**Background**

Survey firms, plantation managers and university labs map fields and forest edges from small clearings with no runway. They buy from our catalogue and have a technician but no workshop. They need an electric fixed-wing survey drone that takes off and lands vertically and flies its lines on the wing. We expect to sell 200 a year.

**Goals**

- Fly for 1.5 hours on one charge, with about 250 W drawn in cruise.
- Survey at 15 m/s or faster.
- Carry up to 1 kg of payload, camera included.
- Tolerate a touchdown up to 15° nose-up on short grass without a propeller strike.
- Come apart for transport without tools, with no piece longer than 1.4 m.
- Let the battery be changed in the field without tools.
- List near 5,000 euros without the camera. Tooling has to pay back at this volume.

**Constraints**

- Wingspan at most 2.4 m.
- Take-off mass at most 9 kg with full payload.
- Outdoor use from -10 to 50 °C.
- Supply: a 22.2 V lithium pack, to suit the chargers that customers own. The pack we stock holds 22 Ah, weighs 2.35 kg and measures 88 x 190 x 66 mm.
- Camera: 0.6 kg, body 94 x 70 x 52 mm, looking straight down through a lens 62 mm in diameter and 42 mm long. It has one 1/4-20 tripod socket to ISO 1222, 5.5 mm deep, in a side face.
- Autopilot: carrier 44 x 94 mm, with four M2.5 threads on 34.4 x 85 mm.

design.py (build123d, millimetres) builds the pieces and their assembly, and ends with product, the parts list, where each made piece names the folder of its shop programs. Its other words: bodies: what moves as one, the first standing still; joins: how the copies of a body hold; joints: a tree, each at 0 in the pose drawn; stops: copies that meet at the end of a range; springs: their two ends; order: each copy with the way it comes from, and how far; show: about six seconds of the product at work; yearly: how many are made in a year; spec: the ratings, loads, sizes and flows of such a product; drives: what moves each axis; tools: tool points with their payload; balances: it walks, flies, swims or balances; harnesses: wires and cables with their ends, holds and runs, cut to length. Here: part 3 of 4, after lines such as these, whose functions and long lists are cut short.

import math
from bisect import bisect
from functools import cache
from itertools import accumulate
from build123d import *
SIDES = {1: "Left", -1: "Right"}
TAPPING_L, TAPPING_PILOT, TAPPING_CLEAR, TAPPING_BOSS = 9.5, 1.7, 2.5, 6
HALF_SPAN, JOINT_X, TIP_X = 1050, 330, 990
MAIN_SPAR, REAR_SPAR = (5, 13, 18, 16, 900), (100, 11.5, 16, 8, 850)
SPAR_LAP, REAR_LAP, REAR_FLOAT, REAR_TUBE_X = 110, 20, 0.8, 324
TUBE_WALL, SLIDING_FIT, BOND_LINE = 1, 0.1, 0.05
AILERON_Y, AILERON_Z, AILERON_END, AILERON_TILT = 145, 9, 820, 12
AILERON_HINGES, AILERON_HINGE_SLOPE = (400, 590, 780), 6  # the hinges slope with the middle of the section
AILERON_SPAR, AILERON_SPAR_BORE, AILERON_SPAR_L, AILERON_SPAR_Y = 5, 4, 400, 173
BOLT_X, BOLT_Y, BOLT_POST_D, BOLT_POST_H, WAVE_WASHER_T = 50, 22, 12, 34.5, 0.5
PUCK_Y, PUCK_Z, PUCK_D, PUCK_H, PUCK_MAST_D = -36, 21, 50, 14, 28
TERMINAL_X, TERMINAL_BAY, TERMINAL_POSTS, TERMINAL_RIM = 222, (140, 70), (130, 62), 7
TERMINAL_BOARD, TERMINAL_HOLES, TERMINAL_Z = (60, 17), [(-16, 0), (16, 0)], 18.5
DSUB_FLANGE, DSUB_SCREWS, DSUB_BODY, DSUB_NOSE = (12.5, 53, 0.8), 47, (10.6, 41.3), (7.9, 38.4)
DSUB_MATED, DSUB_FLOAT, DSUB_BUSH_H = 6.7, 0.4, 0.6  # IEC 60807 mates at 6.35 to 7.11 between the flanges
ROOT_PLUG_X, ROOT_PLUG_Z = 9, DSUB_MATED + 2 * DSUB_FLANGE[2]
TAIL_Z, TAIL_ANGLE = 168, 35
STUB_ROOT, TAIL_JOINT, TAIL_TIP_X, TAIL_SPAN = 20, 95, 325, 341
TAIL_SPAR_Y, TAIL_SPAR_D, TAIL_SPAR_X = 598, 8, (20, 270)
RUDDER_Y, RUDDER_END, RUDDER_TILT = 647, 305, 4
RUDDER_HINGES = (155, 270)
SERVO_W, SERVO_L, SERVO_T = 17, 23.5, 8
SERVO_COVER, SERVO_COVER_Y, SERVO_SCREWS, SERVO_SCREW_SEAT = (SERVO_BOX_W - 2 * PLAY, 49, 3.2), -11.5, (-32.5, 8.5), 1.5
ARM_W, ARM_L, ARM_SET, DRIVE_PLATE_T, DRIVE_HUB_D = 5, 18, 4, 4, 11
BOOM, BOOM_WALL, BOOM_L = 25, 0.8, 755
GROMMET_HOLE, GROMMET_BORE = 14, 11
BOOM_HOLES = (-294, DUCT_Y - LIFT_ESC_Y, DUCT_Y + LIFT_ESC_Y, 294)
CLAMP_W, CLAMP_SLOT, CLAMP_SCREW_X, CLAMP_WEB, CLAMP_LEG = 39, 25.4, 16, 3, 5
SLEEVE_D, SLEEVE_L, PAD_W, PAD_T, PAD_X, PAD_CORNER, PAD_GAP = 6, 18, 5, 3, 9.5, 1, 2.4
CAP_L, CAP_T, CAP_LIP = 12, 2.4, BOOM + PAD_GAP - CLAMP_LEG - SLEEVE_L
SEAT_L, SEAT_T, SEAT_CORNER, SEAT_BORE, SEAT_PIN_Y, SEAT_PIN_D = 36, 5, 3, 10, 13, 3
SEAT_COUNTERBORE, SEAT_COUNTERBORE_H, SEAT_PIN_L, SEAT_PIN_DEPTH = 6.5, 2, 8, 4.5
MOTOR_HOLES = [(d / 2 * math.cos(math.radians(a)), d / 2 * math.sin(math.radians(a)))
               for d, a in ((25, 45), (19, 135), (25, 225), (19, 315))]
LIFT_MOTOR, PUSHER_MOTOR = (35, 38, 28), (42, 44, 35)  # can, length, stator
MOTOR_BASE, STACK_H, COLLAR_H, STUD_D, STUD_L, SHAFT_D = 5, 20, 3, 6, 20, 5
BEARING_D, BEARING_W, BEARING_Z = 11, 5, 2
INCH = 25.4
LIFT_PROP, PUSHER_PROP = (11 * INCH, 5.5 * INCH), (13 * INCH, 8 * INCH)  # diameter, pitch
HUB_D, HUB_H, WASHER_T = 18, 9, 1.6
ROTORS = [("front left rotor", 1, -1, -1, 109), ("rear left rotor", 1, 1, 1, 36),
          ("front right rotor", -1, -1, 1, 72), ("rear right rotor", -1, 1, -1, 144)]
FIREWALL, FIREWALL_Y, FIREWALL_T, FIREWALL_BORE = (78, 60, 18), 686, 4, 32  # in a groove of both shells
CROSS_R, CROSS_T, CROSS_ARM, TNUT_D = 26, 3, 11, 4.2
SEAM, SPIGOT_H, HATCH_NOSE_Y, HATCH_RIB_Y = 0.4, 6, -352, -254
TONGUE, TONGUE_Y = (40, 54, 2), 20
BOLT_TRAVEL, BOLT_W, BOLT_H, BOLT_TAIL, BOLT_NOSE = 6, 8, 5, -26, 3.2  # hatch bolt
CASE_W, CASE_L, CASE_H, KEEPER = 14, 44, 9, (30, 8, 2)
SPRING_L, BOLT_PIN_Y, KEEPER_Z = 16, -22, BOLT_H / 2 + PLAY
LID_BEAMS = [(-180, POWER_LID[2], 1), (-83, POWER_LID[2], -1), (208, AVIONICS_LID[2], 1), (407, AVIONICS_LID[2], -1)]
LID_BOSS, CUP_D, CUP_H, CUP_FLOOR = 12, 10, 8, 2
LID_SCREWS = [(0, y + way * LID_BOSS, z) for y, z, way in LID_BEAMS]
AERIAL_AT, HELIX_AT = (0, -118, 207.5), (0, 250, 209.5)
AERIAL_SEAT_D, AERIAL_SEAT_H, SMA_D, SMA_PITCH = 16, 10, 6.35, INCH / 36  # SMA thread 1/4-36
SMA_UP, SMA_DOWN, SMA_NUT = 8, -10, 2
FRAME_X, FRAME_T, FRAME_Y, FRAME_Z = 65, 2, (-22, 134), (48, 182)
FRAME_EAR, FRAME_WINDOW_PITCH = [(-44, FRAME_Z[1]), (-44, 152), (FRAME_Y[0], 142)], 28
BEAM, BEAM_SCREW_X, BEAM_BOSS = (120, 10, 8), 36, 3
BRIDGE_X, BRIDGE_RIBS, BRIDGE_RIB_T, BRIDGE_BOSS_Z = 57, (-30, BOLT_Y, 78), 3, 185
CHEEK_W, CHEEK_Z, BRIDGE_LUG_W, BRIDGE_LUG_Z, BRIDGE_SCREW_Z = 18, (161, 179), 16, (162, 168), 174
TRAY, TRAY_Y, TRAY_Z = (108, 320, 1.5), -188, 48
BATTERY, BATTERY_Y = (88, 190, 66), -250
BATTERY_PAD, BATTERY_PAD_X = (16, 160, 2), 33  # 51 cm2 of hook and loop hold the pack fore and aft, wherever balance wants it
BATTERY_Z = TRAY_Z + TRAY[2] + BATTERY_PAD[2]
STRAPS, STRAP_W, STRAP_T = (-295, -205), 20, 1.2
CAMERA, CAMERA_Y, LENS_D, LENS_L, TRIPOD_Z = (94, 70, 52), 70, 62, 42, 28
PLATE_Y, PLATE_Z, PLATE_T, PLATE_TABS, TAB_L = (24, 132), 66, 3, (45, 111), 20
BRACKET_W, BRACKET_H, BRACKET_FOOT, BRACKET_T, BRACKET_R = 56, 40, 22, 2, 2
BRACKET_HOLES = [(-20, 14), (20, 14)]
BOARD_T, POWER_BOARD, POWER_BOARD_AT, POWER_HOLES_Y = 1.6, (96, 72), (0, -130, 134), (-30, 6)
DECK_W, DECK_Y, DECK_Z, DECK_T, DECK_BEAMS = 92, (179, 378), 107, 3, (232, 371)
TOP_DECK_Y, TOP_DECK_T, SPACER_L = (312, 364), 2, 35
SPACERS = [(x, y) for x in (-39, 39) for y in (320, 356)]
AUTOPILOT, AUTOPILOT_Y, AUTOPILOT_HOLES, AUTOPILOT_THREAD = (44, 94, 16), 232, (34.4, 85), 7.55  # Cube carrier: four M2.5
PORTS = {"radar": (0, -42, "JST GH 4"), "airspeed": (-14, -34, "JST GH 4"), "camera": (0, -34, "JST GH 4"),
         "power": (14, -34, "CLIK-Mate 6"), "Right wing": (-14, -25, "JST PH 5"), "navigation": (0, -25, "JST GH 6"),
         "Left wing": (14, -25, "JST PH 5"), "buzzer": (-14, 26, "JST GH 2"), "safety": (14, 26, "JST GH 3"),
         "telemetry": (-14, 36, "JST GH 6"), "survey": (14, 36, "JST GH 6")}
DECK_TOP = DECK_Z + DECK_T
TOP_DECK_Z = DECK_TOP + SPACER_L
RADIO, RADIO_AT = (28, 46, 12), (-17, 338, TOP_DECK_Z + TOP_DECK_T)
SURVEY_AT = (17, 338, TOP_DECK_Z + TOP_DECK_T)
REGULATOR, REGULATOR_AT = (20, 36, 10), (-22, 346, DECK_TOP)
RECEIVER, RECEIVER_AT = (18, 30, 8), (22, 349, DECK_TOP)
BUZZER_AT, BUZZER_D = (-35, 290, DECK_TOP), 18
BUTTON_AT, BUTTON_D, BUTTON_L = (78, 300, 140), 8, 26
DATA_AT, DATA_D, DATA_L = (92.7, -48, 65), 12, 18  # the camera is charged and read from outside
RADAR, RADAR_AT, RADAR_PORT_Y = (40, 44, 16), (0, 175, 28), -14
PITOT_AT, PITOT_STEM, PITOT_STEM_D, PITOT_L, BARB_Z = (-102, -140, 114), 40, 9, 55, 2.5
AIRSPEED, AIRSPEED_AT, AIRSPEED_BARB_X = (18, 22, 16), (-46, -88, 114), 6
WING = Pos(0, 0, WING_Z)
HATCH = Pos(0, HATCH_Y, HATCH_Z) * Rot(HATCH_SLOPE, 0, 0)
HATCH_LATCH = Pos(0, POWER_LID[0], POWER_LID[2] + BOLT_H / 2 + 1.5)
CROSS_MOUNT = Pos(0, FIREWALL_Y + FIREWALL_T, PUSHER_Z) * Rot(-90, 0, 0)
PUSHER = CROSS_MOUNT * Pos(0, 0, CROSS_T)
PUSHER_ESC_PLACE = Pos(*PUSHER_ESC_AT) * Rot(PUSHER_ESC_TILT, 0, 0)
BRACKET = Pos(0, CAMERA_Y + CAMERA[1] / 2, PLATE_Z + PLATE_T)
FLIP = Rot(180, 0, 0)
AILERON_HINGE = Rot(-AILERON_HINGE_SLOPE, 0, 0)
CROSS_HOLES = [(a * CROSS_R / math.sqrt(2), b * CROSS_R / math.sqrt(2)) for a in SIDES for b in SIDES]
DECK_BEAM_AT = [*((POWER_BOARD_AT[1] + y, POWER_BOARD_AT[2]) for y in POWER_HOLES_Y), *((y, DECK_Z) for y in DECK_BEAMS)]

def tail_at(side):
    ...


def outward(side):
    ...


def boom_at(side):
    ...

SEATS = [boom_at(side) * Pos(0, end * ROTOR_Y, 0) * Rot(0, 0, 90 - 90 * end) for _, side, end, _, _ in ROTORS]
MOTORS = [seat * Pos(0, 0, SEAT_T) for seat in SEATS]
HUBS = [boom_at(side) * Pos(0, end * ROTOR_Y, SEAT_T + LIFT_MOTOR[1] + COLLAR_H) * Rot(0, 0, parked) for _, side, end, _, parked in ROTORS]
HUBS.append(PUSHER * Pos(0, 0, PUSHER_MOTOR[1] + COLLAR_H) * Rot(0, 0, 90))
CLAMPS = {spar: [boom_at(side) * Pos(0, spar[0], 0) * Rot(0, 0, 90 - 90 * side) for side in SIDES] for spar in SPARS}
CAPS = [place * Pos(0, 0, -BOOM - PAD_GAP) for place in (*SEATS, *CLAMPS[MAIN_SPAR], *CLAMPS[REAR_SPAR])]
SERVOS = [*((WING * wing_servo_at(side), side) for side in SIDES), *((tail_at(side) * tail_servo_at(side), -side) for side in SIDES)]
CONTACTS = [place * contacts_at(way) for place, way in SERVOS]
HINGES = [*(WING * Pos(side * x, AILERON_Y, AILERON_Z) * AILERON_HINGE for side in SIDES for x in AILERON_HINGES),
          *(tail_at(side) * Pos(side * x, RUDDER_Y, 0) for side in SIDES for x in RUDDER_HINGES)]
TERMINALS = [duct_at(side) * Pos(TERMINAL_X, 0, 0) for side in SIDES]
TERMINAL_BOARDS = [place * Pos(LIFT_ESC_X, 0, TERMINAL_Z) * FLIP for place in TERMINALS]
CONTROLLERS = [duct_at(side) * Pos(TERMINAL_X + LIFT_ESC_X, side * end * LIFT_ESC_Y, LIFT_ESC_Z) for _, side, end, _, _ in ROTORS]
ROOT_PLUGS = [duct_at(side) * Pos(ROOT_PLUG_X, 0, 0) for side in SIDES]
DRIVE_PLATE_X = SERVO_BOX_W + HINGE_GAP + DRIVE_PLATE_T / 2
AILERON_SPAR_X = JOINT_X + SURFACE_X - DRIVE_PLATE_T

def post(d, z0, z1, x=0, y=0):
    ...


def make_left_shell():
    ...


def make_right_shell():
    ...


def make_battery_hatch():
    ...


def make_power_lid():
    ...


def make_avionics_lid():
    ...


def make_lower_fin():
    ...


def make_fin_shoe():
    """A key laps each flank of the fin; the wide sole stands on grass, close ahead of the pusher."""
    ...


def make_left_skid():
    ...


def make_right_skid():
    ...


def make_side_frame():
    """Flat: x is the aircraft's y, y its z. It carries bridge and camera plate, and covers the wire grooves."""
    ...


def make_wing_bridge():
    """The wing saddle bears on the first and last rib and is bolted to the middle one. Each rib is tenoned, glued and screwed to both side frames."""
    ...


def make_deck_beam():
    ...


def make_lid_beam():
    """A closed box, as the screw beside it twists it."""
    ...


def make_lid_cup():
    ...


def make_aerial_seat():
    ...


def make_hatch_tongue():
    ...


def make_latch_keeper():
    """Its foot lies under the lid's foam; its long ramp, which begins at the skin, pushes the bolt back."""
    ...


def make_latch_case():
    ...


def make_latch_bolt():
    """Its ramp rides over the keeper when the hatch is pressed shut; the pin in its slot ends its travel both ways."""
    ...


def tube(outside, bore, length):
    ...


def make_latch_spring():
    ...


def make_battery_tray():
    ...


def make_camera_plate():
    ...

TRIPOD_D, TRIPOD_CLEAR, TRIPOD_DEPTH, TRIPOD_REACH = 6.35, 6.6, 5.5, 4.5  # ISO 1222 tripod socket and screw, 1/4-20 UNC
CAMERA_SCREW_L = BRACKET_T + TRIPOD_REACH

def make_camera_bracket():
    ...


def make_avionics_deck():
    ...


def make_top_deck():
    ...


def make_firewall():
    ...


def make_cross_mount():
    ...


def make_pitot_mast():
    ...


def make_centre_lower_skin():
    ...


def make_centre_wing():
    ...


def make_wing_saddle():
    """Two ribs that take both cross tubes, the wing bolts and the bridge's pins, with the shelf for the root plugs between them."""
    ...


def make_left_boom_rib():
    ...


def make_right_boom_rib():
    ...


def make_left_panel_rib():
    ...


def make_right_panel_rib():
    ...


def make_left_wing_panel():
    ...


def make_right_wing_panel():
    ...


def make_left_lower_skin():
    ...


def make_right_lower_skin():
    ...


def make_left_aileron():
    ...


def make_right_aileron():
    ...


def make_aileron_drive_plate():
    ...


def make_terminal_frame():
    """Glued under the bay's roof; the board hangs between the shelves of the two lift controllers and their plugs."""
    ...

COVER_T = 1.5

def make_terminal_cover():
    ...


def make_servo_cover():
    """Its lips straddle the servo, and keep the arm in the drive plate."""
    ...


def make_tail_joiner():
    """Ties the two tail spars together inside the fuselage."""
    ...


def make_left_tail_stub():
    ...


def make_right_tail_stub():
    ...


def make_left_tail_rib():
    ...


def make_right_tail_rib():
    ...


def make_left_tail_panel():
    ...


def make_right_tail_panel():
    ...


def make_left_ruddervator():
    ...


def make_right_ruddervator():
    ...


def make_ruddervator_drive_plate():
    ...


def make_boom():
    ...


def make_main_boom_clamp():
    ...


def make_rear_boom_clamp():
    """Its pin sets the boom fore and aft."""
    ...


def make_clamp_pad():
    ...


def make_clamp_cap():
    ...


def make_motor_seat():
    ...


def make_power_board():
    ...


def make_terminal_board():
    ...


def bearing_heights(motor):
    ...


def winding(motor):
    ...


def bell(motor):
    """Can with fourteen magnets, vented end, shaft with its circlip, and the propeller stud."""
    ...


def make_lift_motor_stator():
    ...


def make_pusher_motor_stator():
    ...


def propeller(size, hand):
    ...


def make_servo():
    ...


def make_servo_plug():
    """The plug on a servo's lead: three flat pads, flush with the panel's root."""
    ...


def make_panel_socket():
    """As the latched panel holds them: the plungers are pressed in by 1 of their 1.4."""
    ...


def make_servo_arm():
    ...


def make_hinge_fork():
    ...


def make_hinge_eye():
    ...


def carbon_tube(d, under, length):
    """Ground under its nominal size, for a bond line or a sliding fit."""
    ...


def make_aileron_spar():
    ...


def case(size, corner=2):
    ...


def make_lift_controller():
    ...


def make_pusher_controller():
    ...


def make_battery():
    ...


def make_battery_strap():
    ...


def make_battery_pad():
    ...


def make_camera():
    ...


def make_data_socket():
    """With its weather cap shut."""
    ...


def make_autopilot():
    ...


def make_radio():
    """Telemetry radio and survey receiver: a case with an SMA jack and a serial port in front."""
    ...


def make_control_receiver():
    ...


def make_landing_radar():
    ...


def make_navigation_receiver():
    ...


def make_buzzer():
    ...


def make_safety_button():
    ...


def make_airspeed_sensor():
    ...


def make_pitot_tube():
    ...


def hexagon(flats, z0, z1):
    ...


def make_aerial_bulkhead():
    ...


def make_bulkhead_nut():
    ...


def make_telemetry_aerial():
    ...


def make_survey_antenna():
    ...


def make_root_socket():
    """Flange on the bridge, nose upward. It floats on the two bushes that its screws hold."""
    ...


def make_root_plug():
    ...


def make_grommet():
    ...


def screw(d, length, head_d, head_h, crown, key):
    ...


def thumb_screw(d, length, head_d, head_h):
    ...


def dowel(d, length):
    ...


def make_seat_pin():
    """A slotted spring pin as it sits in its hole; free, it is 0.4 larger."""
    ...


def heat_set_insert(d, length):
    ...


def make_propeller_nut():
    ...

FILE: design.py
def make_tee_nut():
    with BuildPart() as part:
        add([post(9, -1, 0), post(TNUT_D, 0, 2.8)])
        Hole(1.5)
    return part.part


def make_deck_spacer():
    with BuildPart() as part:
        add(hexagon(5.5, 0, SPACER_L))
        Hole(1.5)
    return part.part


if __name__ == "__main__":
    along_x, along_y = Rot(0, 90, 0), Rot(-90, 0, 0)
    side_frame, deck_beam, lid_beam, lid_cup = make_side_frame(), make_deck_beam(), make_lid_beam(), make_lid_cup()
    aerial_seat, bulkhead, bulkhead_nut = make_aerial_seat(), make_aerial_bulkhead(), make_bulkhead_nut()
    terminal_frame, terminal_board, terminal_cover = make_terminal_frame(), make_terminal_board(), make_terminal_cover()
    aileron_plate, ruddervator_plate = make_aileron_drive_plate(), make_ruddervator_drive_plate()
    servo, servo_arm, servo_cover = make_servo(), make_servo_arm(), make_servo_cover()
    hinge_fork, hinge_eye = make_hinge_fork(), make_hinge_eye()
    boom, motor_seat, clamp_cap, grommet = make_boom(), make_motor_seat(), make_clamp_cap(), make_grommet()
    main_clamp, rear_clamp = make_main_boom_clamp(), make_rear_boom_clamp()
    main_spar = carbon_tube(MAIN_SPAR[3], SLIDING_FIT, MAIN_SPAR[4] - JOINT_X + SPAR_LAP)
    rear_spar = carbon_tube(REAR_SPAR[3], SLIDING_FIT, REAR_SPAR[4] - JOINT_X + REAR_LAP)
    aileron_spar, servo_plug, panel_socket = make_aileron_spar(), make_servo_plug(), make_panel_socket()
    clamp_pad, clamp_sleeve, battery_pad = make_clamp_pad(), tube(SLEEVE_D, 3.2, SLEEVE_L), make_battery_pad()
    tail_spar = carbon_tube(TAIL_SPAR_D, SLIDING_FIT, TAIL_SPAR_X[1] - TAIL_SPAR_X[0])
    lift_stator, lift_winding, lift_bell = make_lift_motor_stator(), winding(LIFT_MOTOR), bell(LIFT_MOTOR)
    bearing, lift_controller = tube(BEARING_D, SHAFT_D, BEARING_W), make_lift_controller()
    anticlockwise, clockwise = propeller(LIFT_PROP, 1), propeller(LIFT_PROP, -1)
    washer, wave_washer, propeller_nut = tube(12, 6.4, WASHER_T), tube(10, 5.3, WAVE_WASHER_T), make_propeller_nut()
    root_socket, root_plug, radio, strap = make_root_socket(), make_root_plug(), make_radio(), make_battery_strap()
    button_screw, clamp_screw = screw(3, 8, 5.7, 1.65, 1.4, 2), screw(3, 30, 5.5, 3, 0.3, 2.5)
    tapping_screw, autopilot_screw = screw(2.2, TAPPING_L, 4.2, 1.8, 0.8, 1.5), screw(2.5, 10, 4.5, 2.5, 0.25, 2)
    bracket_screw, terminal_screw = screw(3, 6, 5.7, 1.65, 1.4, 2), screw(2.5, 6, 4.7, 1.4, 1.2, 1.5)
    wing_bolt, seat_pin, tee_nut, spacer = thumb_screw(5, 50, 13, 4), make_seat_pin(), make_tee_nut(), make_deck_spacer()
    insert, bolt_insert, terminal_insert = heat_set_insert(3, 5), heat_set_insert(5, 9), heat_set_insert(2.5, 4)
    deck_screws = [Pos(side * BEAM_SCREW_X, y, z) for y, z in DECK_BEAM_AT for side in SIDES]

    assembly = Compound(children=[
        Location() * make_left_shell(),  # Left shell-1
        Location() * make_right_shell(),  # Right shell-1
        Location() * make_lower_fin(),  # Lower fin-1
        Location() * make_fin_shoe(),  # Fin shoe-1
        Location() * make_left_skid(),  # Left skid-1
        Location() * make_right_skid(),  # Right skid-1
        *[Plane.YZ.offset(x).location * side_frame for x in (FRAME_X, -FRAME_X - FRAME_T)],  # Side frame
        Location() * make_wing_bridge(),  # Wing bridge-1
        *[Pos(side * (FRAME_X + FRAME_T), y, BRIDGE_SCREW_Z) * outward(side) * along_x * tapping_screw for side in SIDES for y in BRIDGE_RIBS],  # Bridge screw
        *[Pos(side * BOLT_X, BOLT_Y, BRIDGE_BOSS_Z) * FLIP * bolt_insert for side in SIDES],  # Bolt insert
        *[Pos(0, y, z) * deck_beam for y, z in DECK_BEAM_AT],  # Deck beam
        *[Pos(0, y, z) * Rot(0, 0, 90 - 90 * way) * lid_beam for y, z, way in LID_BEAMS],  # Lid beam
        *[place * insert for place in (*deck_screws, *map(Location, LID_SCREWS))],  # Beam insert

        Location() * make_battery_hatch(),  # Battery hatch-1
        HATCH * Pos(0, TONGUE_Y, -SPIGOT_H - TONGUE[2]) * make_hatch_tongue(),  # Hatch tongue-1
        HATCH_LATCH * make_latch_case(),  # Latch case-1
        HATCH_LATCH * make_latch_bolt(),  # Latch bolt-1
        HATCH_LATCH * Pos(0, BOLT_TAIL - SPRING_L, 0) * along_y * make_latch_spring(),  # Latch spring-1
        HATCH_LATCH * Pos(-CASE_W / 2, BOLT_PIN_Y, 0) * along_x * dowel(2, CASE_W),  # Latch pin-1
        Location() * make_power_lid(),  # Power lid-1
        HATCH_LATCH * make_latch_keeper(),  # Latch keeper-1
        Location() * make_avionics_lid(),  # Avionics lid-1
        *[Pos(at) * lid_cup for at in LID_SCREWS],  # Lid cup
        *[Pos(at) * Pos(0, 0, CUP_FLOOR) * button_screw for at in LID_SCREWS],  # Lid screw
        *[Pos(at) * aerial_seat for at in (AERIAL_AT, HELIX_AT)],  # Aerial seat
        *[Pos(at) * bulkhead for at in (AERIAL_AT, HELIX_AT)],  # Aerial bulkhead
        *[Pos(at) * bulkhead_nut for at in (AERIAL_AT, HELIX_AT)],  # Bulkhead nut
        Pos(AERIAL_AT) * Pos(0, 0, SMA_NUT) * make_telemetry_aerial(),  # Telemetry aerial-1
        Pos(HELIX_AT) * Pos(0, 0, SMA_NUT) * make_survey_antenna(),  # Survey antenna-1

        Pos(0, TRAY_Y, TRAY_Z) * make_battery_tray(),  # Battery tray-1
        *[Pos(side * BATTERY_PAD_X, BATTERY_Y, TRAY_Z + TRAY[2]) * battery_pad for side in SIDES],  # Battery pad
        Pos(0, BATTERY_Y, BATTERY_Z) * make_battery(),  # Battery-1
        *[Pos(0, y, TRAY_Z) * strap for y in STRAPS],  # Battery strap
        Pos(POWER_BOARD_AT) * make_power_board(),  # Power board-1
        *[place * Pos(0, 0, BOARD_T) * button_screw for place in deck_screws[:4]],  # Board screw
        Pos(0, 0, PLATE_Z) * make_camera_plate(),  # Camera plate-1
        Pos(0, CAMERA_Y, PLATE_Z + PLATE_T) * make_camera(),  # Camera-1
        BRACKET * make_camera_bracket(),  # Camera bracket-1
        BRACKET * Pos(0, BRACKET_T, TRIPOD_Z) * along_y * thumb_screw(TRIPOD_D, CAMERA_SCREW_L, 16, 4),  # Camera screw-1
        *[BRACKET * Pos(x, y, BRACKET_T) * bracket_screw for x, y in BRACKET_HOLES],  # Bracket screw
        *[BRACKET * Pos(x, y, -PLATE_T) * tee_nut for x, y in BRACKET_HOLES],  # Tee nut

        Pos(0, 0, DECK_Z) * make_avionics_deck(),  # Avionics deck-1
        *[place * Pos(0, 0, DECK_T) * button_screw for place in deck_screws[4:]],  # Deck screw
        Pos(0, 0, TOP_DECK_Z) * make_top_deck(),  # Top deck-1
        *[Pos(x, y, DECK_TOP) * spacer for x, y in SPACERS],  # Deck spacer
        *[Pos(x, y, DECK_Z) * FLIP * button_screw for x, y in SPACERS],  # Spacer screw
        *[Pos(x, y, TOP_DECK_Z + TOP_DECK_T) * button_screw for x, y in SPACERS],  # Spacer screw
        Pos(0, AUTOPILOT_Y, DECK_TOP) * make_autopilot(),  # Autopilot-1
        *[Pos(0, AUTOPILOT_Y, DECK_Z) * hole * FLIP * autopilot_screw for hole in GridLocations(*AUTOPILOT_HOLES, 2, 2)],  # Autopilot screw
        Pos(RADIO_AT) * radio,  # Telemetry radio-1

        Pos(SURVEY_AT) * radio,  # Survey receiver-1
        Pos(REGULATOR_AT) * case(REGULATOR),  # Servo regulator-1
        Pos(RECEIVER_AT) * make_control_receiver(),  # Control receiver-1
        Pos(BUZZER_AT) * make_buzzer(),  # Buzzer-1
        Pos(BUTTON_AT) * along_x * make_safety_button(),  # Safety button-1
        Pos(DATA_AT) * along_x * make_data_socket(),  # Data socket-1
        Pos(RADAR_AT) * make_landing_radar(),  # Landing radar-1
        Pos(AIRSPEED_AT) * make_airspeed_sensor(),  # Airspeed sensor-1
        Location() * make_pitot_mast(),  # Pitot mast-1
        Pos(PITOT_AT) * make_pitot_tube(),  # Pitot tube-1

        WING * make_centre_wing(),  # Centre wing-1
        WING * make_centre_lower_skin(),  # Centre lower skin-1
        WING * make_wing_saddle(),  # Wing saddle-1
        *[WING * Pos(side * BOLT_X, BOLT_Y, BOLT_POST_H) * wave_washer for side in SIDES],  # Wave washer
        *[WING * Pos(side * BOLT_X, BOLT_Y, BOLT_POST_H + WAVE_WASHER_T) * wing_bolt for side in SIDES],  # Wing bolt
        WING * Pos(0, PUCK_Y, PUCK_Z) * make_navigation_receiver(),  # Navigation receiver-1
        WING * Pos(-JOINT_X, *MAIN_SPAR[:2]) * along_x * carbon_tube(MAIN_SPAR[2], BOND_LINE, 2 * JOINT_X),  # Main cross tube-1
        WING * Pos(-REAR_TUBE_X, *REAR_SPAR[:2]) * along_x * carbon_tube(REAR_SPAR[2], BOND_LINE, 2 * REAR_TUBE_X),  # Rear cross tube-1
        WING * make_left_boom_rib(),  # Left boom rib-1
        WING * make_right_boom_rib(),  # Right boom rib-1
        *[place * root_socket for place in ROOT_PLUGS],  # Root socket
        *[place * root_plug for place in ROOT_PLUGS],  # Root plug
        *[place * Pos(0, end * DSUB_SCREWS / 2, DSUB_FLANGE[2] + DSUB_BUSH_H) * tapping_screw for place in ROOT_PLUGS for end in SIDES],  # Socket screw
        *[place * Pos(0, end * DSUB_SCREWS / 2, ROOT_PLUG_Z - DSUB_FLANGE[2]) * FLIP * tapping_screw for place in ROOT_PLUGS for end in SIDES],  # Plug screw
        *[place * terminal_frame for place in TERMINALS],  # Terminal frame
        *[place * Pos(x, y, 0) * terminal_insert for place in TERMINAL_BOARDS for x, y in TERMINAL_HOLES],  # Terminal insert
        *[place * terminal_board for place in TERMINAL_BOARDS],  # Terminal board
        *[place * Pos(x, y, BOARD_T) * terminal_screw for place in TERMINAL_BOARDS for x, y in TERMINAL_HOLES],  # Terminal screw
        *[place * Pos(0, 0, -COVER_T) * terminal_cover for place in TERMINALS],  # Terminal cover
        *[place * hole * Pos(0, 0, -COVER_T) * FLIP * tapping_screw for place in TERMINALS for hole in GridLocations(*TERMINAL_POSTS, 2, 2)],  # Cover screw

        WING * make_left_wing_panel(),  # Left wing panel-1
        WING * make_right_wing_panel(),  # Right wing panel-1
        WING * make_left_lower_skin(),  # Left lower skin-1
        WING * make_right_lower_skin(),  # Right lower skin-1
        WING * make_left_panel_rib(),  # Left panel rib-1
        WING * make_right_panel_rib(),  # Right panel rib-1
        *[WING * Pos(side * (JOINT_X - SPAR_LAP), *MAIN_SPAR[:2]) * outward(side) * along_x * main_spar for side in SIDES],  # Main spar
        *[WING * Pos(side * (JOINT_X - REAR_LAP), *REAR_SPAR[:2]) * outward(side) * along_x * rear_spar for side in SIDES],  # Rear spar
        WING * make_left_aileron(),  # Left aileron-1
        WING * make_right_aileron(),  # Right aileron-1
        *[WING * Pos(side * (JOINT_X + DRIVE_PLATE_X), AILERON_Y, AILERON_Z) * aileron_plate for side in SIDES],  # Aileron drive plate
        *[WING * Pos(side * AILERON_SPAR_X, AILERON_SPAR_Y, AILERON_SPAR / 2) * outward(side) * along_x * aileron_spar for side in SIDES],  # Aileron spar

        Pos(0, 0, TAIL_Z) * make_tail_joiner(),  # Tail joiner-1
        tail_at(1) * make_left_tail_stub(),  # Left tail stub-1
        tail_at(-1) * make_right_tail_stub(),  # Right tail stub-1
        tail_at(1) * make_left_tail_panel(),  # Left tail panel-1
        tail_at(-1) * make_right_tail_panel(),  # Right tail panel-1
        tail_at(1) * make_left_tail_rib(),  # Left tail rib-1
        tail_at(-1) * make_right_tail_rib(),  # Right tail rib-1
        *[tail_at(side) * Pos(side * TAIL_SPAR_X[0], TAIL_SPAR_Y, 0) * outward(side) * along_x * tail_spar for side in SIDES],  # Tail spar
        tail_at(1) * make_left_ruddervator(),  # Left ruddervator-1
        tail_at(-1) * make_right_ruddervator(),  # Right ruddervator-1
        *[tail_at(side) * Pos(side * (TAIL_JOINT + DRIVE_PLATE_X), RUDDER_Y, 0) * ruddervator_plate for side in SIDES],  # Ruddervator drive plate

        *[place * outward(way) * servo for place, way in SERVOS],  # Servo
        *[place * Rot(ARM_SET, 0, 0) * outward(way) * servo_arm for place, way in SERVOS],  # Servo arm
        *[place * servo_plug for place in CONTACTS],  # Servo plug
        *[place * panel_socket for place in CONTACTS],  # Panel socket
        *[place * Pos(0, 0, SERVO_T / 2) * servo_cover for place, _ in SERVOS[:2]],  # Wing servo cover
        *[place * Pos(0, 0, SERVO_T / 2) * servo_cover for place, _ in SERVOS[2:]],  # Tail servo cover
        *[place * Pos(0, y, SERVO_T / 2 + SERVO_SCREW_SEAT) * tapping_screw for place, _ in SERVOS for y in SERVO_SCREWS],  # Servo screw
        *[place * hinge_fork for place in HINGES],  # Hinge fork
        *[place * hinge_eye for place in HINGES],  # Hinge eye

        *[boom_at(side) * Pos(0, 0, -BOOM / 2) * boom for side in SIDES],  # Boom
        *[boom_at(side) * Pos(0, y, 0) * grommet for side in SIDES for y in BOOM_HOLES],  # Grommet
        *[place * main_clamp for place in CLAMPS[MAIN_SPAR]],  # Main boom clamp
        *[place * rear_clamp for place in CLAMPS[REAR_SPAR]],  # Rear boom clamp
        *[place * motor_seat for place in SEATS],  # Motor seat
        *[place * Pos(0, SEAT_PIN_Y, SEAT_PIN_DEPTH - SEAT_PIN_L) * seat_pin for place in SEATS],  # Seat pin
        *[place * Pos(0, 0, SEAT_PIN_DEPTH - SEAT_PIN_L) * seat_pin for place in CLAMPS[REAR_SPAR]],  # Seat pin
        *[place * clamp_cap for place in CAPS],  # Clamp cap
        *[place * Pos(side * PAD_X, 0, 0) * clamp_pad for place in CAPS for side in SIDES],  # Clamp pad
        *[place * Pos(side * CLAMP_SCREW_X, 0, CAP_LIP) * clamp_sleeve for place in CAPS for side in SIDES],  # Clamp sleeve
        *[place * Pos(side * CLAMP_SCREW_X, 0, -CAP_T) * FLIP * clamp_screw for place in CAPS for side in SIDES],  # Clamp screw, thread lock
        *[place * FLIP * Rot(0, 0, 90) * lift_controller for place in CONTROLLERS],  # Lift controller
        *[place * lift_stator for place in MOTORS],  # Lift motor stator
        *[place * lift_winding for place in MOTORS],  # Lift motor winding
        *[place * Pos(0, 0, z) * bearing for place in MOTORS for z in bearing_heights(LIFT_MOTOR)],  # Lift motor bearing
        *[place * lift_bell for place in MOTORS],  # Lift motor bell
        *[place * Pos(x, y, SEAT_COUNTERBORE_H) * FLIP * button_screw for place in SEATS for x, y in MOTOR_HOLES],  # Motor screw, thread lock
        *[hub * anticlockwise for hub, rotor in zip(HUBS, ROTORS) if rotor[3] > 0],  # Anticlockwise propeller
        *[hub * clockwise for hub, rotor in zip(HUBS, ROTORS) if rotor[3] < 0],  # Clockwise propeller

        CROSS_MOUNT * Pos(0, 0, -FIREWALL_T) * make_firewall(),  # Firewall-1
        *[CROSS_MOUNT * Pos(x, y, -FIREWALL_T) * tee_nut for x, y in CROSS_HOLES],  # Tee nut
        CROSS_MOUNT * make_cross_mount(),  # Cross mount-1
        *[PUSHER * Pos(x, y, 0) * button_screw for x, y in CROSS_HOLES],  # Firewall screw, thread lock
        *[CROSS_MOUNT * Pos(x, y, 0) * FLIP * button_screw for x, y in MOTOR_HOLES],  # Motor screw, thread lock
        PUSHER * make_pusher_motor_stator(),  # Pusher motor stator-1
        PUSHER * winding(PUSHER_MOTOR),  # Pusher motor winding-1
        *[PUSHER * Pos(0, 0, z) * bearing for z in bearing_heights(PUSHER_MOTOR)],  # Pusher motor bearing
        PUSHER * bell(PUSHER_MOTOR),  # Pusher motor bell-1
        HUBS[-1] * Pos(0, 0, HUB_H) * FLIP * propeller(PUSHER_PROP, 1),  # Pusher propeller-1
        PUSHER_ESC_PLACE * make_pusher_controller(),  # Pusher controller-1
        *[hub * Pos(0, 0, HUB_H) * washer for hub in HUBS],  # Propeller washer
        *[hub * Pos(0, 0, HUB_H + WASHER_T) * propeller_nut for hub in HUBS],  # Propeller nut
    ])


# ---------------------------------------------------------------- product

WHITE, YELLOW, BLACK, GREY = "#f6f5f2 plastic", "#fbf368 plastic", "#1b1b1d plastic", "#c9c8c0 plastic"
BLACK_PAINT, BLACK_ANODISED, ALLOY = "black paint", "#2c2c2f anodised", "aluminium 6061-T6"


def made(material, finish, *names, **more):
    return {name: {"folder": name.lower().replace(" ", "_"), "material": material, "finish": finish, **more} for name in names}


def bought(what, finish, grams, **more):
    return {"bought": what, "finish": finish, "grams": grams, **more}


def standard(what, *names):
    return {name: {"bought": what} for name in names}


def thread(d, pitch, start, end, male=False):
    return {"male": male, "d": d, "pitch": pitch, "from": start, "to": end}


def carbon(d, under, length, plies="lengthwise"):
    grams = round(1.55e-3 * math.pi * (d - TUBE_WALL) * TUBE_WALL * length)
    return bought(f"roll-wrapped carbon fibre tube {d} x {d - 2 * TUBE_WALL} x {length}, plies {plies}, ground to {d - under:g}", BLACK, grams,
                  material="carbon fibre")


def outrunner(name, what, motor, grams):
    top = motor[1] + COLLAR_H
    return {
        f"{name} stator": bought(what, BLACK_PAINT, grams[0], threads=[thread(3, 0.5, (x, y, 0), (x, y, MOTOR_BASE)) for x, y in MOTOR_HOLES]),
        f"{name} winding": bought(what, "copper", grams[1]),
        f"{name} bearing": bought(what, "steel", 2),
        f"{name} bell": bought(what, BLACK_PAINT, grams[2], threads=[thread(STUD_D, 1, (0, 0, top + 6), (0, 0, top + STUD_L), True)]),
    }


def clamp_threads(top):
    return [thread(3, 0.5, (side * CLAMP_SCREW_X, 0, -CLAMP_LEG), (side * CLAMP_SCREW_X, 0, top)) for side in SIDES]


SERVO = "digital wing servo 8 mm, 6 V, 0.5 N m, metal gears 300:1, with potentiometer"
CROSS_PLIES = "half lengthwise and half at 45 degrees"  # the cross tubes hold the booms in pitch by their torsion
HINGE = "pinned nylon hinge point 3 x 40"
SMA_COUPLING = [thread(SMA_D, SMA_PITCH, (0, 0, 0), (0, 0, SMA_UP - SMA_NUT + 0.6))]
PIECES = {
    **made("foam", WHITE, "Left shell", "Right shell", "Battery hatch", "Lower fin", "Left tail panel", "Right tail panel",
           "Left ruddervator", "Right ruddervator"),
    **made("foam", YELLOW, "Power lid", "Avionics lid", "Centre wing", "Left wing panel", "Right wing panel", "Left aileron", "Right aileron",
           "Centre lower skin", "Left lower skin", "Right lower skin"),
    **made("PA12", WHITE, "Fin shoe", "Left skid", "Right skid", "Latch case", "Latch bolt", "Pitot mast", "Tail joiner",
           "Left tail stub", "Right tail stub", "Left tail rib", "Right tail rib", "Ruddervator drive plate"),
    **made("PA12", "#f8f3c8 plastic", "Left boom rib", "Right boom rib"),
    **made("PA12", YELLOW, "Lid cup", "Aerial seat", "Latch keeper", "Left panel rib", "Right panel rib", "Aileron drive plate"),
    **made("PA12", BLACK, "Wing bridge", "Deck beam", "Lid beam", "Wing saddle", "Terminal frame"),
    **made("PA12", "#d8d060 plastic", "Wing servo cover", folder="servo_cover"),
    **made("PA12", WHITE, "Tail servo cover", folder="servo_cover"),
    **made("plywood", BLACK_PAINT, "Side frame"),
    **made("plywood", "plywood", "Camera plate", "Avionics deck", "Top deck", "Firewall", "Hatch tongue"),
    **made("rubber EPDM", "black rubber", "Clamp pad"),
    **made("PC", BLACK, "Battery tray", "Terminal cover"),
    **made("aluminium 6063-T6", "aluminium", "Boom"),
    **made("aluminium 5052-H32", "aluminium", "Camera bracket"),
    **made(ALLOY, BLACK_ANODISED, "Clamp cap", "Cross mount"),
    **made(ALLOY, BLACK_ANODISED, "Main boom clamp", "Rear boom clamp", threads=clamp_threads(CLAMP_WEB)),
    **made(ALLOY, BLACK_ANODISED, "Motor seat", threads=clamp_threads(SEAT_T)),
    **made("stainless steel 304", "stainless steel", "Latch spring"),
    **made("FR4", "green", "Power board", "Terminal board"),
    "Main cross tube": carbon(MAIN_SPAR[2], BOND_LINE, 2 * JOINT_X, CROSS_PLIES),
    "Rear cross tube": carbon(REAR_SPAR[2], BOND_LINE, 2 * REAR_TUBE_X, CROSS_PLIES),
    "Main spar": carbon(MAIN_SPAR[3], SLIDING_FIT, MAIN_SPAR[4] - JOINT_X + SPAR_LAP),
    "Rear spar": carbon(REAR_SPAR[3], SLIDING_FIT, REAR_SPAR[4] - JOINT_X + REAR_LAP),
    "Tail spar": carbon(TAIL_SPAR_D, SLIDING_FIT, TAIL_SPAR_X[1] - TAIL_SPAR_X[0]),
    "Aileron spar": bought(f"square carbon fibre tube {AILERON_SPAR} x {AILERON_SPAR} x {AILERON_SPAR_L}, bore {AILERON_SPAR_BORE}", BLACK, 8,
                           material="carbon fibre"),
    **outrunner("Lift motor", "brushless outrunner motor 2820, 650 KV, 22.2 V, 900 W", LIFT_MOTOR, (56, 26, 46)),
    **outrunner("Pusher motor", "brushless outrunner motor 3520, 450 KV, 22.2 V, 1000 W", PUSHER_MOTOR, (92, 44, 70)),
    "Anticlockwise propeller": bought("propeller 11 x 5.5 inch, anticlockwise", GREY, 19, material="PA6-GF30"),
    "Clockwise propeller": bought("propeller 11 x 5.5 inch, clockwise", GREY, 19, material="PA6-GF30"),
    "Pusher propeller": bought("pusher propeller 13 x 8 inch", "#aaa594 plastic", 29, material="PA6-GF30"),
    "Lift controller": bought("brushless speed controller (ESC) 6S 50 A, potted, with cooling fins", BLACK, 22),
    "Pusher controller": bought("brushless speed controller (ESC) 6S 80 A in a finned aluminium case", "aluminium", 65),
    "Servo": bought(SERVO, BLACK_PAINT, 9),
    "Servo arm": bought(SERVO, "aluminium", 1),
    "Servo plug": bought("3-way target connector, 2.54 pitch, 9 A, solder cups", BLACK, 0.5),
    "Panel socket": bought("3-way pogo-pin connector, 2.54 pitch, 9 A, solder cups", BLACK, 0.5),
    "Hinge fork": bought(HINGE, WHITE, 0.2, material="PA6"),
    "Hinge eye": bought(HINGE, WHITE, 0.2, material="PA6"),
    "Battery": bought("lithium battery pack 6S 22.2 V 22 Ah with protection board, thermistor and lifting loop", "#2b3f66 plastic", 2350),
    "Battery strap": bought("hook-and-loop battery strap 20 x 400", BLACK, 7, material="fabric"),
    "Battery pad": bought("self-adhesive hook-and-loop tape 16 x 160, both halves", BLACK, 2, material="fabric"),
    "Data socket": bought("USB-C panel socket 12 mm with weather cap and lead", WHITE, 4),
    "Camera": bought("24 MP mapping camera with 25 mm lens and its own cell, charged and read by USB-C", BLACK, 600,
                     threads=[thread(TRIPOD_D, INCH / 20, (0, CAMERA[1] / 2, TRIPOD_Z), (0, CAMERA[1] / 2 - TRIPOD_DEPTH, TRIPOD_Z))]),
    "Autopilot": bought("Cube autopilot on a VTOL carrier, 5 V 3 W", BLACK, 73,
                        threads=[thread(2.5, 0.45, hole.position, hole.position + (0, 0, AUTOPILOT_THREAD)) for hole in GridLocations(*AUTOPILOT_HOLES, 2, 2)]),
    "Navigation receiver": bought("GNSS receiver with compass, 5 V", "#3a3a36 plastic", 28),
    "Survey receiver": bought("RTK GNSS receiver module, 5 V", "#7a1f1f plastic", 20),
    "Telemetry radio": bought("telemetry radio 915 MHz, 5 V", BLACK, 18),
    "Control receiver": bought("2.4 GHz SBUS control receiver with built-in aerial, 5 V", BLACK, 5),
    "Servo regulator": bought("switching regulator (BEC) 6S to 6 V 10 A", "#1f4f9a plastic", 15),
    "Landing radar": bought("24 GHz radar altimeter, CAN, 5 V", WHITE, 30),
    "Airspeed sensor": bought("differential pressure sensor module MS4525DO, 5 V", BLACK, 5),
    "Pitot tube": bought("pitot-static tube 4 x 55 with side stem", "aluminium", 6),
    "Buzzer": bought("piezo buzzer 18 mm", BLACK, 3),
    "Safety button": bought("lit safety push button 8 mm", "#b02020 plastic", 3),
    "Telemetry aerial": bought("stub aerial 915 MHz, SMA", BLACK, 4, threads=SMA_COUPLING),
    "Survey antenna": bought("helical multi-band GNSS antenna, SMA", "#2e2b29 plastic", 22, threads=SMA_COUPLING),
    "Aerial bulkhead": bought("SMA bulkhead adapter", "brass", 4, threads=[thread(SMA_D, SMA_PITCH, (0, 0, -2), (0, 0, SMA_UP), True)]),
    "Bulkhead nut": bought("SMA nut 1/4-36", "brass", 0.4, threads=[thread(SMA_D, SMA_PITCH, (0, 0, 0), (0, 0, SMA_NUT))]),
    "Root socket": bought("D-sub 9W4 socket, float mount, with four angled 40 A contacts", "steel", 18),
    "Root plug": bought("D-sub 9W4 plug with four angled 40 A contacts", "steel", 16),
    "Grommet": bought(f"rubber grommet for a {GROMMET_HOLE} mm hole", "black rubber", 0.5, material="rubber EPDM"),
    "Wing bolt": bought("knurled thumb screw M5 x 50", "zinc steel", 11, threads=[thread(5, 0.8, (0, 0, -20), (0, 0, -50), True)]),
    "Camera screw": bought(f"camera thumb screw 1/4-20 x {CAMERA_SCREW_L}", "stainless steel", 7,
                           threads=[thread(TRIPOD_D, INCH / 20, (0, 0, 0), (0, 0, -CAMERA_SCREW_L), True)]),
    "Tee nut": bought("pronged tee nut M3", "zinc steel", 0.6, threads=[thread(3, 0.5, (0, 0, 2.8), (0, 0, -1))]),
    "Seat pin": bought("slotted spring pin 3 x 8, ISO 8752", "stainless steel", 0.3),
    "Clamp sleeve": bought(f"aluminium spacer sleeve {SLEEVE_D} x 3.2 x {SLEEVE_L}", BLACK_ANODISED, 1, material=ALLOY),
    "Deck spacer": bought("aluminium hexagon spacer M3 x 35", "aluminium", 2, threads=[thread(3, 0.5, (0, 0, 0), (0, 0, SPACER_L))]),
    # Only the motor, firewall and clamp screws are set with thread lock
    **standard("ISO7380 M3x8", "Lid screw", "Board screw", "Deck screw", "Spacer screw",
               "Motor screw, thread lock", "Firewall screw, thread lock"),
    **standard("ISO7380 M3x6", "Bracket screw"),
    **standard("ISO7380 M2.5x6", "Terminal screw"),
    **standard("TAPPING 2.2x9.5", "Bridge screw", "Socket screw", "Plug screw", "Cover screw", "Servo screw"),
    **standard("ISO4762 M3x30", "Clamp screw, thread lock"),
    **standard("ISO4762 M2.5x10", "Autopilot screw"),
    **standard("INSERT M2.5x4", "Terminal insert"),
    **standard("INSERT M3x5", "Beam insert"),
    **standard("INSERT M5x9", "Bolt insert"),
    **standard("ISO2338 2x14", "Latch pin"),
    **standard("DIN137 M5", "Wave washer"),
    **standard("ISO7089 M6", "Propeller washer"),
    **standard("ISO7040 M6", "Propeller nut"),
}

UP, DOWN, AFT, FORE, LEFT, RIGHT = (0, 0, 1), (0, 0, -1), (0, 1, 0), (0, -1, 0), (1, 0, 0), (-1, 0, 0)
SHELLS = ["Left shell-1", "Right shell-1"]
HALVES = [(number, side, hand) for number, (side, hand) in enumerate(SIDES.items(), 1)]
PROPELLERS = ["Clockwise propeller-1", "Anticlockwise propeller-1", "Anticlockwise propeller-2", "Clockwise propeller-2", "Pusher propeller-1"]
MOTOR_SCREW, CLAMP_SCREW = "Motor screw, thread lock", "Clamp screw, thread lock"


def lot(name, count, number=1, skip=0):
    """The copies of a piece that belong to one of several like units."""
    return [f"{name}-{skip + count * (number - 1) + k}" for k in range(1, count + 1)]


def spot(place, x=0, y=0, z=0):
    return [round(v, 3) for v in (place * Pos(x, y, z)).position]


def heading(place, way):
    return [round(v, 6) for v in (place * Pos(way)).position - place.position]


def joined(how, copies, to):
    copies, to = ([names] if isinstance(names, str) else names for names in (copies, to))
    return [[a, b, how] for a in copies for b in to]


def put(copies, way=None, travel=0, **more):
    return {"put": [copies] if isinstance(copies, str) else copies, **({"from": way, "travel": travel} if way else {}), **more}


def group(name, *steps):
    return {"group": name, "steps": list(steps)}


def motor_parts(name, number):
    return [f"{name} stator-{number}", f"{name} winding-{number}", *lot(f"{name} bearing", 2, number), f"{name} bell-{number}"]


BODIES, JOINTS, DRIVES = {"airframe": SHELLS, "hatch bolt": ["Latch bolt-1"]}, [], []


def axis(name, copies, place, way, motor, rated, peak, speed, limits=None):
    BODIES[name] = copies
    JOINTS.append({"name": name, "type": "hinge", "on": "airframe", "moves": name, "at": spot(place), "axis": heading(place, way),
                   **({"range": limits} if limits else {})})
    DRIVES.append({"joint": name, "by": motor, "rated": rated, "peak": peak, "speed": speed, "brake": False})


RPM = 6
for n, (name, _, _, hand, _) in enumerate(ROTORS, 1):
    axis(name, [f"Lift motor bell-{n}", PROPELLERS[n - 1], f"Propeller washer-{n}", f"Propeller nut-{n}"], HUBS[n - 1], (0, 0, hand),
         [f"Lift motor stator-{n}", f"Lift motor bell-{n}"], 0.4, 0.55, 12000 * RPM)
axis("pusher", ["Pusher motor bell-1", PROPELLERS[4], "Propeller washer-5", "Propeller nut-5"], HUBS[4], DOWN,
     ["Pusher motor stator-1", "Pusher motor bell-1"], 0.6, 0.8, 9000 * RPM)
for n, side, hand in HALVES:
    axis(f"{hand.lower()} aileron", [f"{hand} aileron-1", f"Aileron drive plate-{n}", f"Aileron spar-{n}", f"Servo arm-{n}", *lot("Hinge eye", 3, n)],
         WING * Pos(side * AILERON_HINGES[0], AILERON_Y, AILERON_Z), LEFT, [f"Servo-{n}", f"Servo arm-{n}"], 0.3, 0.5, 460, [-28, 22])
    axis(f"{hand.lower()} ruddervator", [f"{hand} ruddervator-1", f"Ruddervator drive plate-{n}", f"Servo arm-{n + 2}", *lot("Hinge eye", 2, n, 6)],
         tail_at(side) * Pos(side * RUDDER_HINGES[0], RUDDER_Y, 0), LEFT, [f"Servo-{n + 2}", f"Servo arm-{n + 2}"], 0.3, 0.5, 460, [-20, 28])
JOINTS.append({"name": "hatch bolt", "type": "slide", "on": "airframe", "moves": "hatch bolt", "at": spot(HATCH_LATCH), "axis": FORE,
               "range": [0, BOLT_TRAVEL]})

JOINS = [
    *joined("glue", *SHELLS),
    *joined("glue", ["Battery tray-1", "Lower fin-1", "Tail joiner-1", "Firewall-1", "Pusher controller-1", "Landing radar-1",
                     *lot("Deck beam", 4), *lot("Lid beam", 4)], SHELLS),
    *joined("glue", ["Wing bridge-1", "Camera plate-1"], lot("Side frame", 2)),
    *joined("glue", "Fin shoe-1", "Lower fin-1"),
    *joined("glue", ["Hatch tongue-1", "Latch case-1"], "Battery hatch-1"),
    *joined("rests", "Battery hatch-1", SHELLS),  # its tongue and its bolt hold it down
    *joined("tie", lot("Battery strap", 2), ["Battery-1", "Battery tray-1"]),  # closed by hook and loop
    *joined("glue", lot("Battery pad", 2), "Battery tray-1"),
    *joined("glue", "Navigation receiver-1", "Wing bridge-1"),
    *joined("glue", "Latch pin-1", "Latch case-1"),
    *joined("glue", [*lot("Lid cup", 2), "Aerial seat-1", "Latch keeper-1"], "Power lid-1"),
    *joined("glue", [*lot("Lid cup", 2, 2), "Aerial seat-2"], "Avionics lid-1"),
    *joined("press", lot("Bolt insert", 2), "Wing bridge-1"),
    *joined("press", lot("Tee nut", 2), "Camera plate-1"),
    *joined("press", lot("Tee nut", 4, skip=2), "Firewall-1"),
    *joined("glue", ["Servo regulator-1", "Control receiver-1", "Buzzer-1"], "Avionics deck-1"),
    *joined("glue", ["Telemetry radio-1", "Survey receiver-1"], "Top deck-1"),
    *joined("glue", ["Safety button-1", "Data socket-1"], "Left shell-1"),
    *joined("glue", ["Pitot mast-1", "Airspeed sensor-1"], "Right shell-1"),
    *joined("glue", "Pitot tube-1", "Pitot mast-1"),
    *joined("glue", ["Wing saddle-1", "Main cross tube-1", "Rear cross tube-1", "Centre lower skin-1"], "Centre wing-1"),
    *joined("glue", ["Wing saddle-1", "Left boom rib-1", "Right boom rib-1"], ["Main cross tube-1", "Rear cross tube-1"]),
]
for n in range(1, 5):
    JOINS += joined("press", lot("Beam insert", 2, n), f"Deck beam-{n}") + joined("press", f"Beam insert-{8 + n}", f"Lid beam-{n}")
    JOINS += joined("press", f"Seat pin-{n}", f"Motor seat-{n}")
for n in range(1, 9):
    JOINS += joined("glue", lot("Clamp pad", 2, n), f"Clamp cap-{n}")
for n, side, hand in HALVES:
    spars = [f"Main spar-{n}", f"Rear spar-{n}"]
    JOINS += [
        *joined("glue", [f"Side frame-{n}", f"{hand} skid-1", f"{hand} tail stub-1"], f"{hand} shell-1"),
        *joined("glue", f"{hand} tail stub-1", "Tail joiner-1"),
        *joined("glue", [f"Terminal frame-{n}", f"{hand} boom rib-1"], "Centre wing-1"),
        *joined("press", lot("Terminal insert", 2, n), f"Terminal frame-{n}"),
        *joined("glue", f"Main boom clamp-{n}", "Main cross tube-1"),
        *joined("glue", f"Rear boom clamp-{n}", "Rear cross tube-1"),
        *joined("press", f"Seat pin-{4 + n}", f"Rear boom clamp-{n}"),
        *joined("glue", lot("Lift controller", 2, n), f"Terminal frame-{n}"),
        *joined("glue", f"Panel socket-{n}", f"{hand} boom rib-1"),
        *joined("glue", f"Panel socket-{n + 2}", f"{hand} tail stub-1"),
        *joined("glue", f"Servo plug-{n}", f"{hand} panel rib-1"),
        *joined("glue", f"Servo plug-{n + 2}", f"{hand} tail rib-1"),
        *joined("glue", [f"Servo arm-{n}", f"Aileron spar-{n}"], f"Aileron drive plate-{n}"),
        *joined("glue", f"Servo arm-{n + 2}", f"Ruddervator drive plate-{n}"),
        *joined("glue", [*spars, f"{hand} lower skin-1", f"{hand} panel rib-1", *lot("Hinge fork", 3, n)], f"{hand} wing panel-1"),
        *joined("glue", spars, f"{hand} panel rib-1"),
        *joined("glue", [f"Aileron drive plate-{n}", f"Aileron spar-{n}", *lot("Hinge eye", 3, n)], f"{hand} aileron-1"),
        *joined("snap", f"{hand} panel rib-1", f"{hand} boom rib-1"),
        *joined("overmould", f"{hand} tail panel-1", f"Tail spar-{n}"),
        *joined("glue", f"{hand} tail rib-1", [f"{hand} tail panel-1", f"Tail spar-{n}"]),
        *joined("glue", lot("Hinge fork", 2, n, 6), f"{hand} tail panel-1"),
        *joined("glue", [f"Ruddervator drive plate-{n}", *lot("Hinge eye", 2, n, 6)], f"{hand} ruddervator-1"),
        *joined("snap", f"{hand} tail rib-1", f"{hand} tail stub-1"),
    ]


def fuselage_steps():
    beams = [*(group(f"deck beam {n}", put(f"Deck beam-{n}"), put(lot("Beam insert", 2, n), UP, 10)) for n in range(1, 5)),
             *(group(f"lid beam {n}", put(f"Lid beam-{n}"), put(f"Beam insert-{8 + n}", UP, 10)) for n in range(1, 5))]
    return [
        put("Left shell-1"),
        group("centre frame", put("Wing bridge-1"), put(lot("Bolt insert", 2), DOWN, 30), put(lot("Root socket", 2), UP, 30),
              put(lot("Socket screw", 4), UP, 15), put("Side frame-1", LEFT, 15), put("Camera plate-1", RIGHT, 15),
              put(lot("Tee nut", 2), DOWN, 30), put("Side frame-2", RIGHT, 15),
              put(lot("Bridge screw", 3), LEFT, 15), put(lot("Bridge screw", 3, 2), RIGHT, 15)),
        put("@centre frame", RIGHT, 100),
        *beams,
        *(put(f"@deck beam {n}", RIGHT, 140) for n in range(1, 5)),
        group("tray", put("Battery tray-1"), put(lot("Battery pad", 2), UP, 10), put(lot("Battery strap", 2), in_place="threaded")),
        put("@tray", RIGHT, 140),
        put("Tail joiner-1", RIGHT, 140),
        group("pusher drive", put("Cross mount-1"), put(motor_parts("Pusher motor", 1), AFT, 20), put(lot(MOTOR_SCREW, 4, 5), FORE, 15)),
        group("firewall", put("Firewall-1"), put(lot("Tee nut", 4, skip=2), FORE, 10), put("@pusher drive", AFT, 20),
              put(lot("Firewall screw, thread lock", 4), AFT, 90)),
        put("@firewall", RIGHT, 140),
        put("Right shell-1", RIGHT, 140),
        *(put(f"{hand} tail stub-1", heading(tail_at(side), (side, 0, 0)), 40) for _, side, hand in HALVES),
        *(put(f"Panel socket-{n + 2}", heading(tail_at(side), (side, 0, 0)), 20) for n, side, _ in HALVES),
        *(put(f"@lid beam {n}", UP, 60) for n in range(1, 5)),
        put(["Lower fin-1", "Left skid-1", "Right skid-1"], DOWN, 140),
        put("Fin shoe-1", DOWN, 20),
        put("Pitot mast-1", RIGHT, 40), put("Pitot tube-1", RIGHT, 60), put(["Safety button-1", "Data socket-1"], LEFT, 50),
        put("Airspeed sensor-1", path=[(25, 0, 0), (0, 0, -10), (0, -150, 0), (0, 0, 150)]),
        put("Landing radar-1", DOWN, 60), put("Pusher controller-1", heading(PUSHER_ESC_PLACE, DOWN), 80),
        put("Power board-1", path=[(0, 0, 4), (0, -115, 0), (0, 0, 100)]), put(lot("Board screw", 4), UP, 100),
        group("camera", put("Camera-1"), put("Camera bracket-1", AFT, 20), put("Camera screw-1", AFT, 40)),
        put("@camera", path=[(0, 0, 44), (0, 45, 0), (0, 0, 160)]), put(lot("Bracket screw", 2), UP, 160),
        group("avionics", put("Avionics deck-1"), put(["Autopilot-1", "Servo regulator-1", "Control receiver-1", "Buzzer-1"], UP, 20),
              put(lot("Autopilot screw", 4), DOWN, 15), put(lot("Deck spacer", 4), UP, 40), put(lot("Spacer screw", 4), DOWN, 15),
              put("Top deck-1", UP, 20), put(lot("Spacer screw", 4, 2), UP, 15), put(["Telemetry radio-1", "Survey receiver-1"], UP, 20)),
        put("@avionics", path=[(0, 54, 25), (0, 0, 130)], turn={"at": (0, DECK_Y[0], DECK_Z), "axis": LEFT, "angle": 25}),
        put(lot("Deck screw", 4), UP, 130), put("Navigation receiver-1", UP, 25),
    ]


def cap_steps(k):
    up, down = heading(CAPS[k - 1], UP), heading(CAPS[k - 1], DOWN)
    return [group(f"cap {k}", put(f"Clamp cap-{k}"), put([*lot("Clamp pad", 2, k), *lot("Clamp sleeve", 2, k)], up, 10)),
            put(f"@cap {k}", down, 40), put(lot(CLAMP_SCREW, 2, k), down, 40)]


def boom_steps(n, side):
    rotors, up, down = (2 * n - 1, 2 * n), heading(boom_at(side), UP), heading(boom_at(side), DOWN)
    steps = [put(f"Boom-{n}"), put(lot("Grommet", 4, n), up, 10)]
    for k in rotors:
        steps += [put(f"@lift drive {k}", up, 20), *cap_steps(k)]
    return [*(group(f"lift drive {k}", put(f"Motor seat-{k}"), put(f"Seat pin-{k}", down, 15), put(motor_parts("Lift motor", k), up, 20),
                    put(lot(MOTOR_SCREW, 4, k), down, 20)) for k in rotors), group(f"boom {n}", *steps),
            group(f"rear clamp {n}", put(f"Rear boom clamp-{n}"), put(f"Seat pin-{4 + n}", down, 15)),
            group(f"boom rib {n}", put(f"{SIDES[side]} boom rib-1"), put(f"Panel socket-{n}", (side, 0, 0), 20),
                  put(f"Main boom clamp-{n}", DOWN, 40), put(f"@rear clamp {n}", DOWN, 40))]


def centre_wing_steps():
    steps = [put("Centre wing-1"), put(lot("Terminal frame", 2), DOWN, 50), put(lot("Terminal insert", 4), DOWN, 30),
             put(lot("Terminal board", 2), DOWN, 30), put(lot("Terminal screw", 4), DOWN, 30), put("@saddle", DOWN, 50),
             put(["Main cross tube-1", "Rear cross tube-1"], LEFT, 2 * JOINT_X), put("Centre lower skin-1", DOWN, 30)]
    for n, side, _ in HALVES:
        steps += [put(f"@boom rib {n}", (side, 0, 0), 50), put(f"@boom {n}", heading(boom_at(side), DOWN), 80), *cap_steps(4 + n), *cap_steps(6 + n)]
    steps += [put(lot("Lift controller", 4), DOWN, 50), put(lot("Terminal cover", 2), DOWN, 50), put(lot("Cover screw", 8), DOWN, 50)]
    return [*(step for n, side, _ in HALVES for step in boom_steps(n, side)),
            group("saddle", put("Wing saddle-1"), put(lot("Root plug", 2), DOWN, 30), put(lot("Plug screw", 4), DOWN, 25)),
            group("centre wing", *steps), put("@centre wing", UP, 70), put(lot("Wave washer", 2), UP, 20), put(lot("Wing bolt", 2), UP, 80)]


def panel_steps(n, side, hand):
    out, tail_out = (side, 0, 0), heading(tail_at(side), (side, 0, 0))

    def servo(k):
        place, outboard = SERVOS[k - 1]
        way, path = heading(place, UP), [heading(place, (-outboard * DRIVE_PLATE_T, 0, 0)), heading(place, (0, 0, 40))]
        cover = f"Wing servo cover-{n}" if k == n else f"Tail servo cover-{n}"
        return [put([f"Servo-{k}", f"Servo arm-{k}"], path=path), put(f"Servo plug-{k}", way, 30), put(cover, way, 30),
                put(lot("Servo screw", 2, k), way, 30)]

    def surface(name, way, hinges, *spar):
        return group(f"{name} {n}", put(f"{hand} {name}-1"), put(f"{name.capitalize()} drive plate-{n}", [-v for v in way], 15), *spar,
                     *(put([f"Hinge fork-{k}", f"Hinge eye-{k}"], heading(HINGES[k - 1], FORE), 30) for k in hinges))

    return [
        surface("aileron", out, range(3 * n - 2, 3 * n + 1), put(f"Aileron spar-{n}", DOWN, 15)),
        group(f"wing panel {n}", put(f"{hand} wing panel-1"), put([f"Main spar-{n}", f"Rear spar-{n}"], DOWN, 40),
              put(f"{hand} lower skin-1", DOWN, 20), put(f"{hand} panel rib-1", (-side, 0, 0), SPAR_LAP + 40),
              put(f"@aileron {n}", heading(AILERON_HINGE, AFT), 90), *servo(n)),
        put(f"@wing panel {n}", out, SPAR_LAP + 20),
        surface("ruddervator", tail_out, (5 + 2 * n, 6 + 2 * n)),
        group(f"tail panel {n}", put(f"Tail spar-{n}"), put(f"{hand} tail panel-1", tail_out, 200),
              put(f"{hand} tail rib-1", [-v for v in tail_out], 115), put(f"@ruddervator {n}", AFT, 80), *servo(n + 2)),
        put(f"@tail panel {n}", tail_out, 105),
    ]

ORDER = [
    *fuselage_steps(),
    *centre_wing_steps(),
    *(step for half in HALVES for step in panel_steps(*half)),
    put("Battery-1", path=[(0, 0, 3), (0, -13, 0), (0, -19, 19), (0, 0, 160)]),
    group("latch", put("Latch case-1"), put("Latch spring-1", AFT, 50), put("Latch bolt-1", AFT, 40), put("Latch pin-1", LEFT, 25)),
    group("hatch", put("Battery hatch-1"), put("Hatch tongue-1", heading(HATCH, DOWN), 20), put("@latch", DOWN, 60)),
    put("@hatch", path=[(0, 10, 6), (0, 0, 120)], turn={"at": spot(HATCH, z=17), "axis": LEFT, "angle": 14}),
]
for n, lid, top, keeper in ((1, "Power lid-1", "Telemetry aerial-1", ["Latch keeper-1"]), (2, "Avionics lid-1", "Survey antenna-1", [])):
    ORDER += [group(f"lid {n}", put(lid), put(lot("Lid cup", 2, n) + keeper, DOWN, 20), put(f"Aerial seat-{n}", UP, 20),
                    put(f"Aerial bulkhead-{n}", DOWN, 60), put(f"Bulkhead nut-{n}", UP, 20), put(top, UP, 20)),
              put(f"@lid {n}", UP, 80), put(lot("Lid screw", 2, n), UP, 80)]
for n, hub in enumerate(HUBS, 1):
    ORDER += [put(copy, heading(hub, UP), 30) for copy in (PROPELLERS[n - 1], f"Propeller washer-{n}", f"Propeller nut-{n}")]


# ---------------------------------------------------------------- wiring
# Rails
#   VBAT  battery, 22.2 V, 89 A in a hover at 9 kg, by two AWG10 pairs: power board, then by a fuse each the four lift
#         controllers and the pusher controller (40 A, AWG12), the servo regulator (5 A) and the 5.3 V converter (2 A)
#   +6V   servo regulator, 10 A, by two AWG22 leads: the autopilot's servo rail, then all four servos and the control receiver
#   +5V3  power board, 3 A: autopilot, and from its ports radios, receivers and sensors
# Lift motors 1-4: each has its own fuse, pair of 40 A root contacts and controller in the wing; 22 A in a hover at 9 kg, 38 A at
#   peak torque; phases AWG14 through the boom; signal through root plug and terminal board
# Pusher motor: controller in the belly, 22 A in the climb, 39 A at peak torque; phases AWG14; signal from the servo rail
# Servos: drivers built in; each meets spring contacts as its panel latches. Ailerons AWG26, through root plug and a resettable
#   fuse on the terminal board; ruddervators AWG22, from the servo rail
# Navigation and survey receivers, radar, airspeed sensor, telemetry, camera trigger, buzzer: AWG28 to the autopilot's ports
# Camera: USB lead to the data socket in the left wall
# Safety button: AWG28 to the autopilot, which holds all motor outputs off until it is pressed
# Splices that lengthen a unit's own leads, and the short leads behind the lift drives' bullet plugs, are left out
PACK_VOLTS, HOVER_AMPS, PHASE_AMPS, CLIMB_AMPS, SERVO_AMPS = 22.2, 22, 25, 22, 0.5
LIFT_OUTLETS = {"rear right rotor": "J3", "front right rotor": "J4", "front left rotor": "J8", "rear left rotor": "J9"}
HARNESSES = []
ORIGIN = Location()
FRAME_FACE, FRAME_HOLDS = FRAME_X - 1.8, (0, 4 * FRAME_WINDOW_PITCH)
SERVO_RAIL = ("First", "Second", "Right", "pusher", "Left", "receiver")
EMPTY = (None, None, 0)
# Every servo lead, plug and socket has this one pin order
SERVO_CORES = [("PWM", "orange", 0.01), ("+6V", "red", SERVO_AMPS), ("GND", "brown", SERVO_AMPS)]
WING_CORES = [("LIFT_A", "white", 0.01), ("PWM", "orange", 0.01), ("+6V", "red", SERVO_AMPS), ("LIFT_B", "yellow", 0.01), ("GND", "black", SERVO_AMPS)]


def end(copy, by, at, out, row=LEFT, place=ORIGIN, **more):
    return {"on": copy, "by": by, "at": spot(place, *at), "out": heading(place, out), "row": heading(place, row), **more}


def port(name, **more):
    x, y, kind = PORTS[name]
    return end("Autopilot-1", kind, (x, AUTOPILOT_Y + y, DECK_TOP + AUTOPILOT[2]), UP, keyed="labelled", **more)
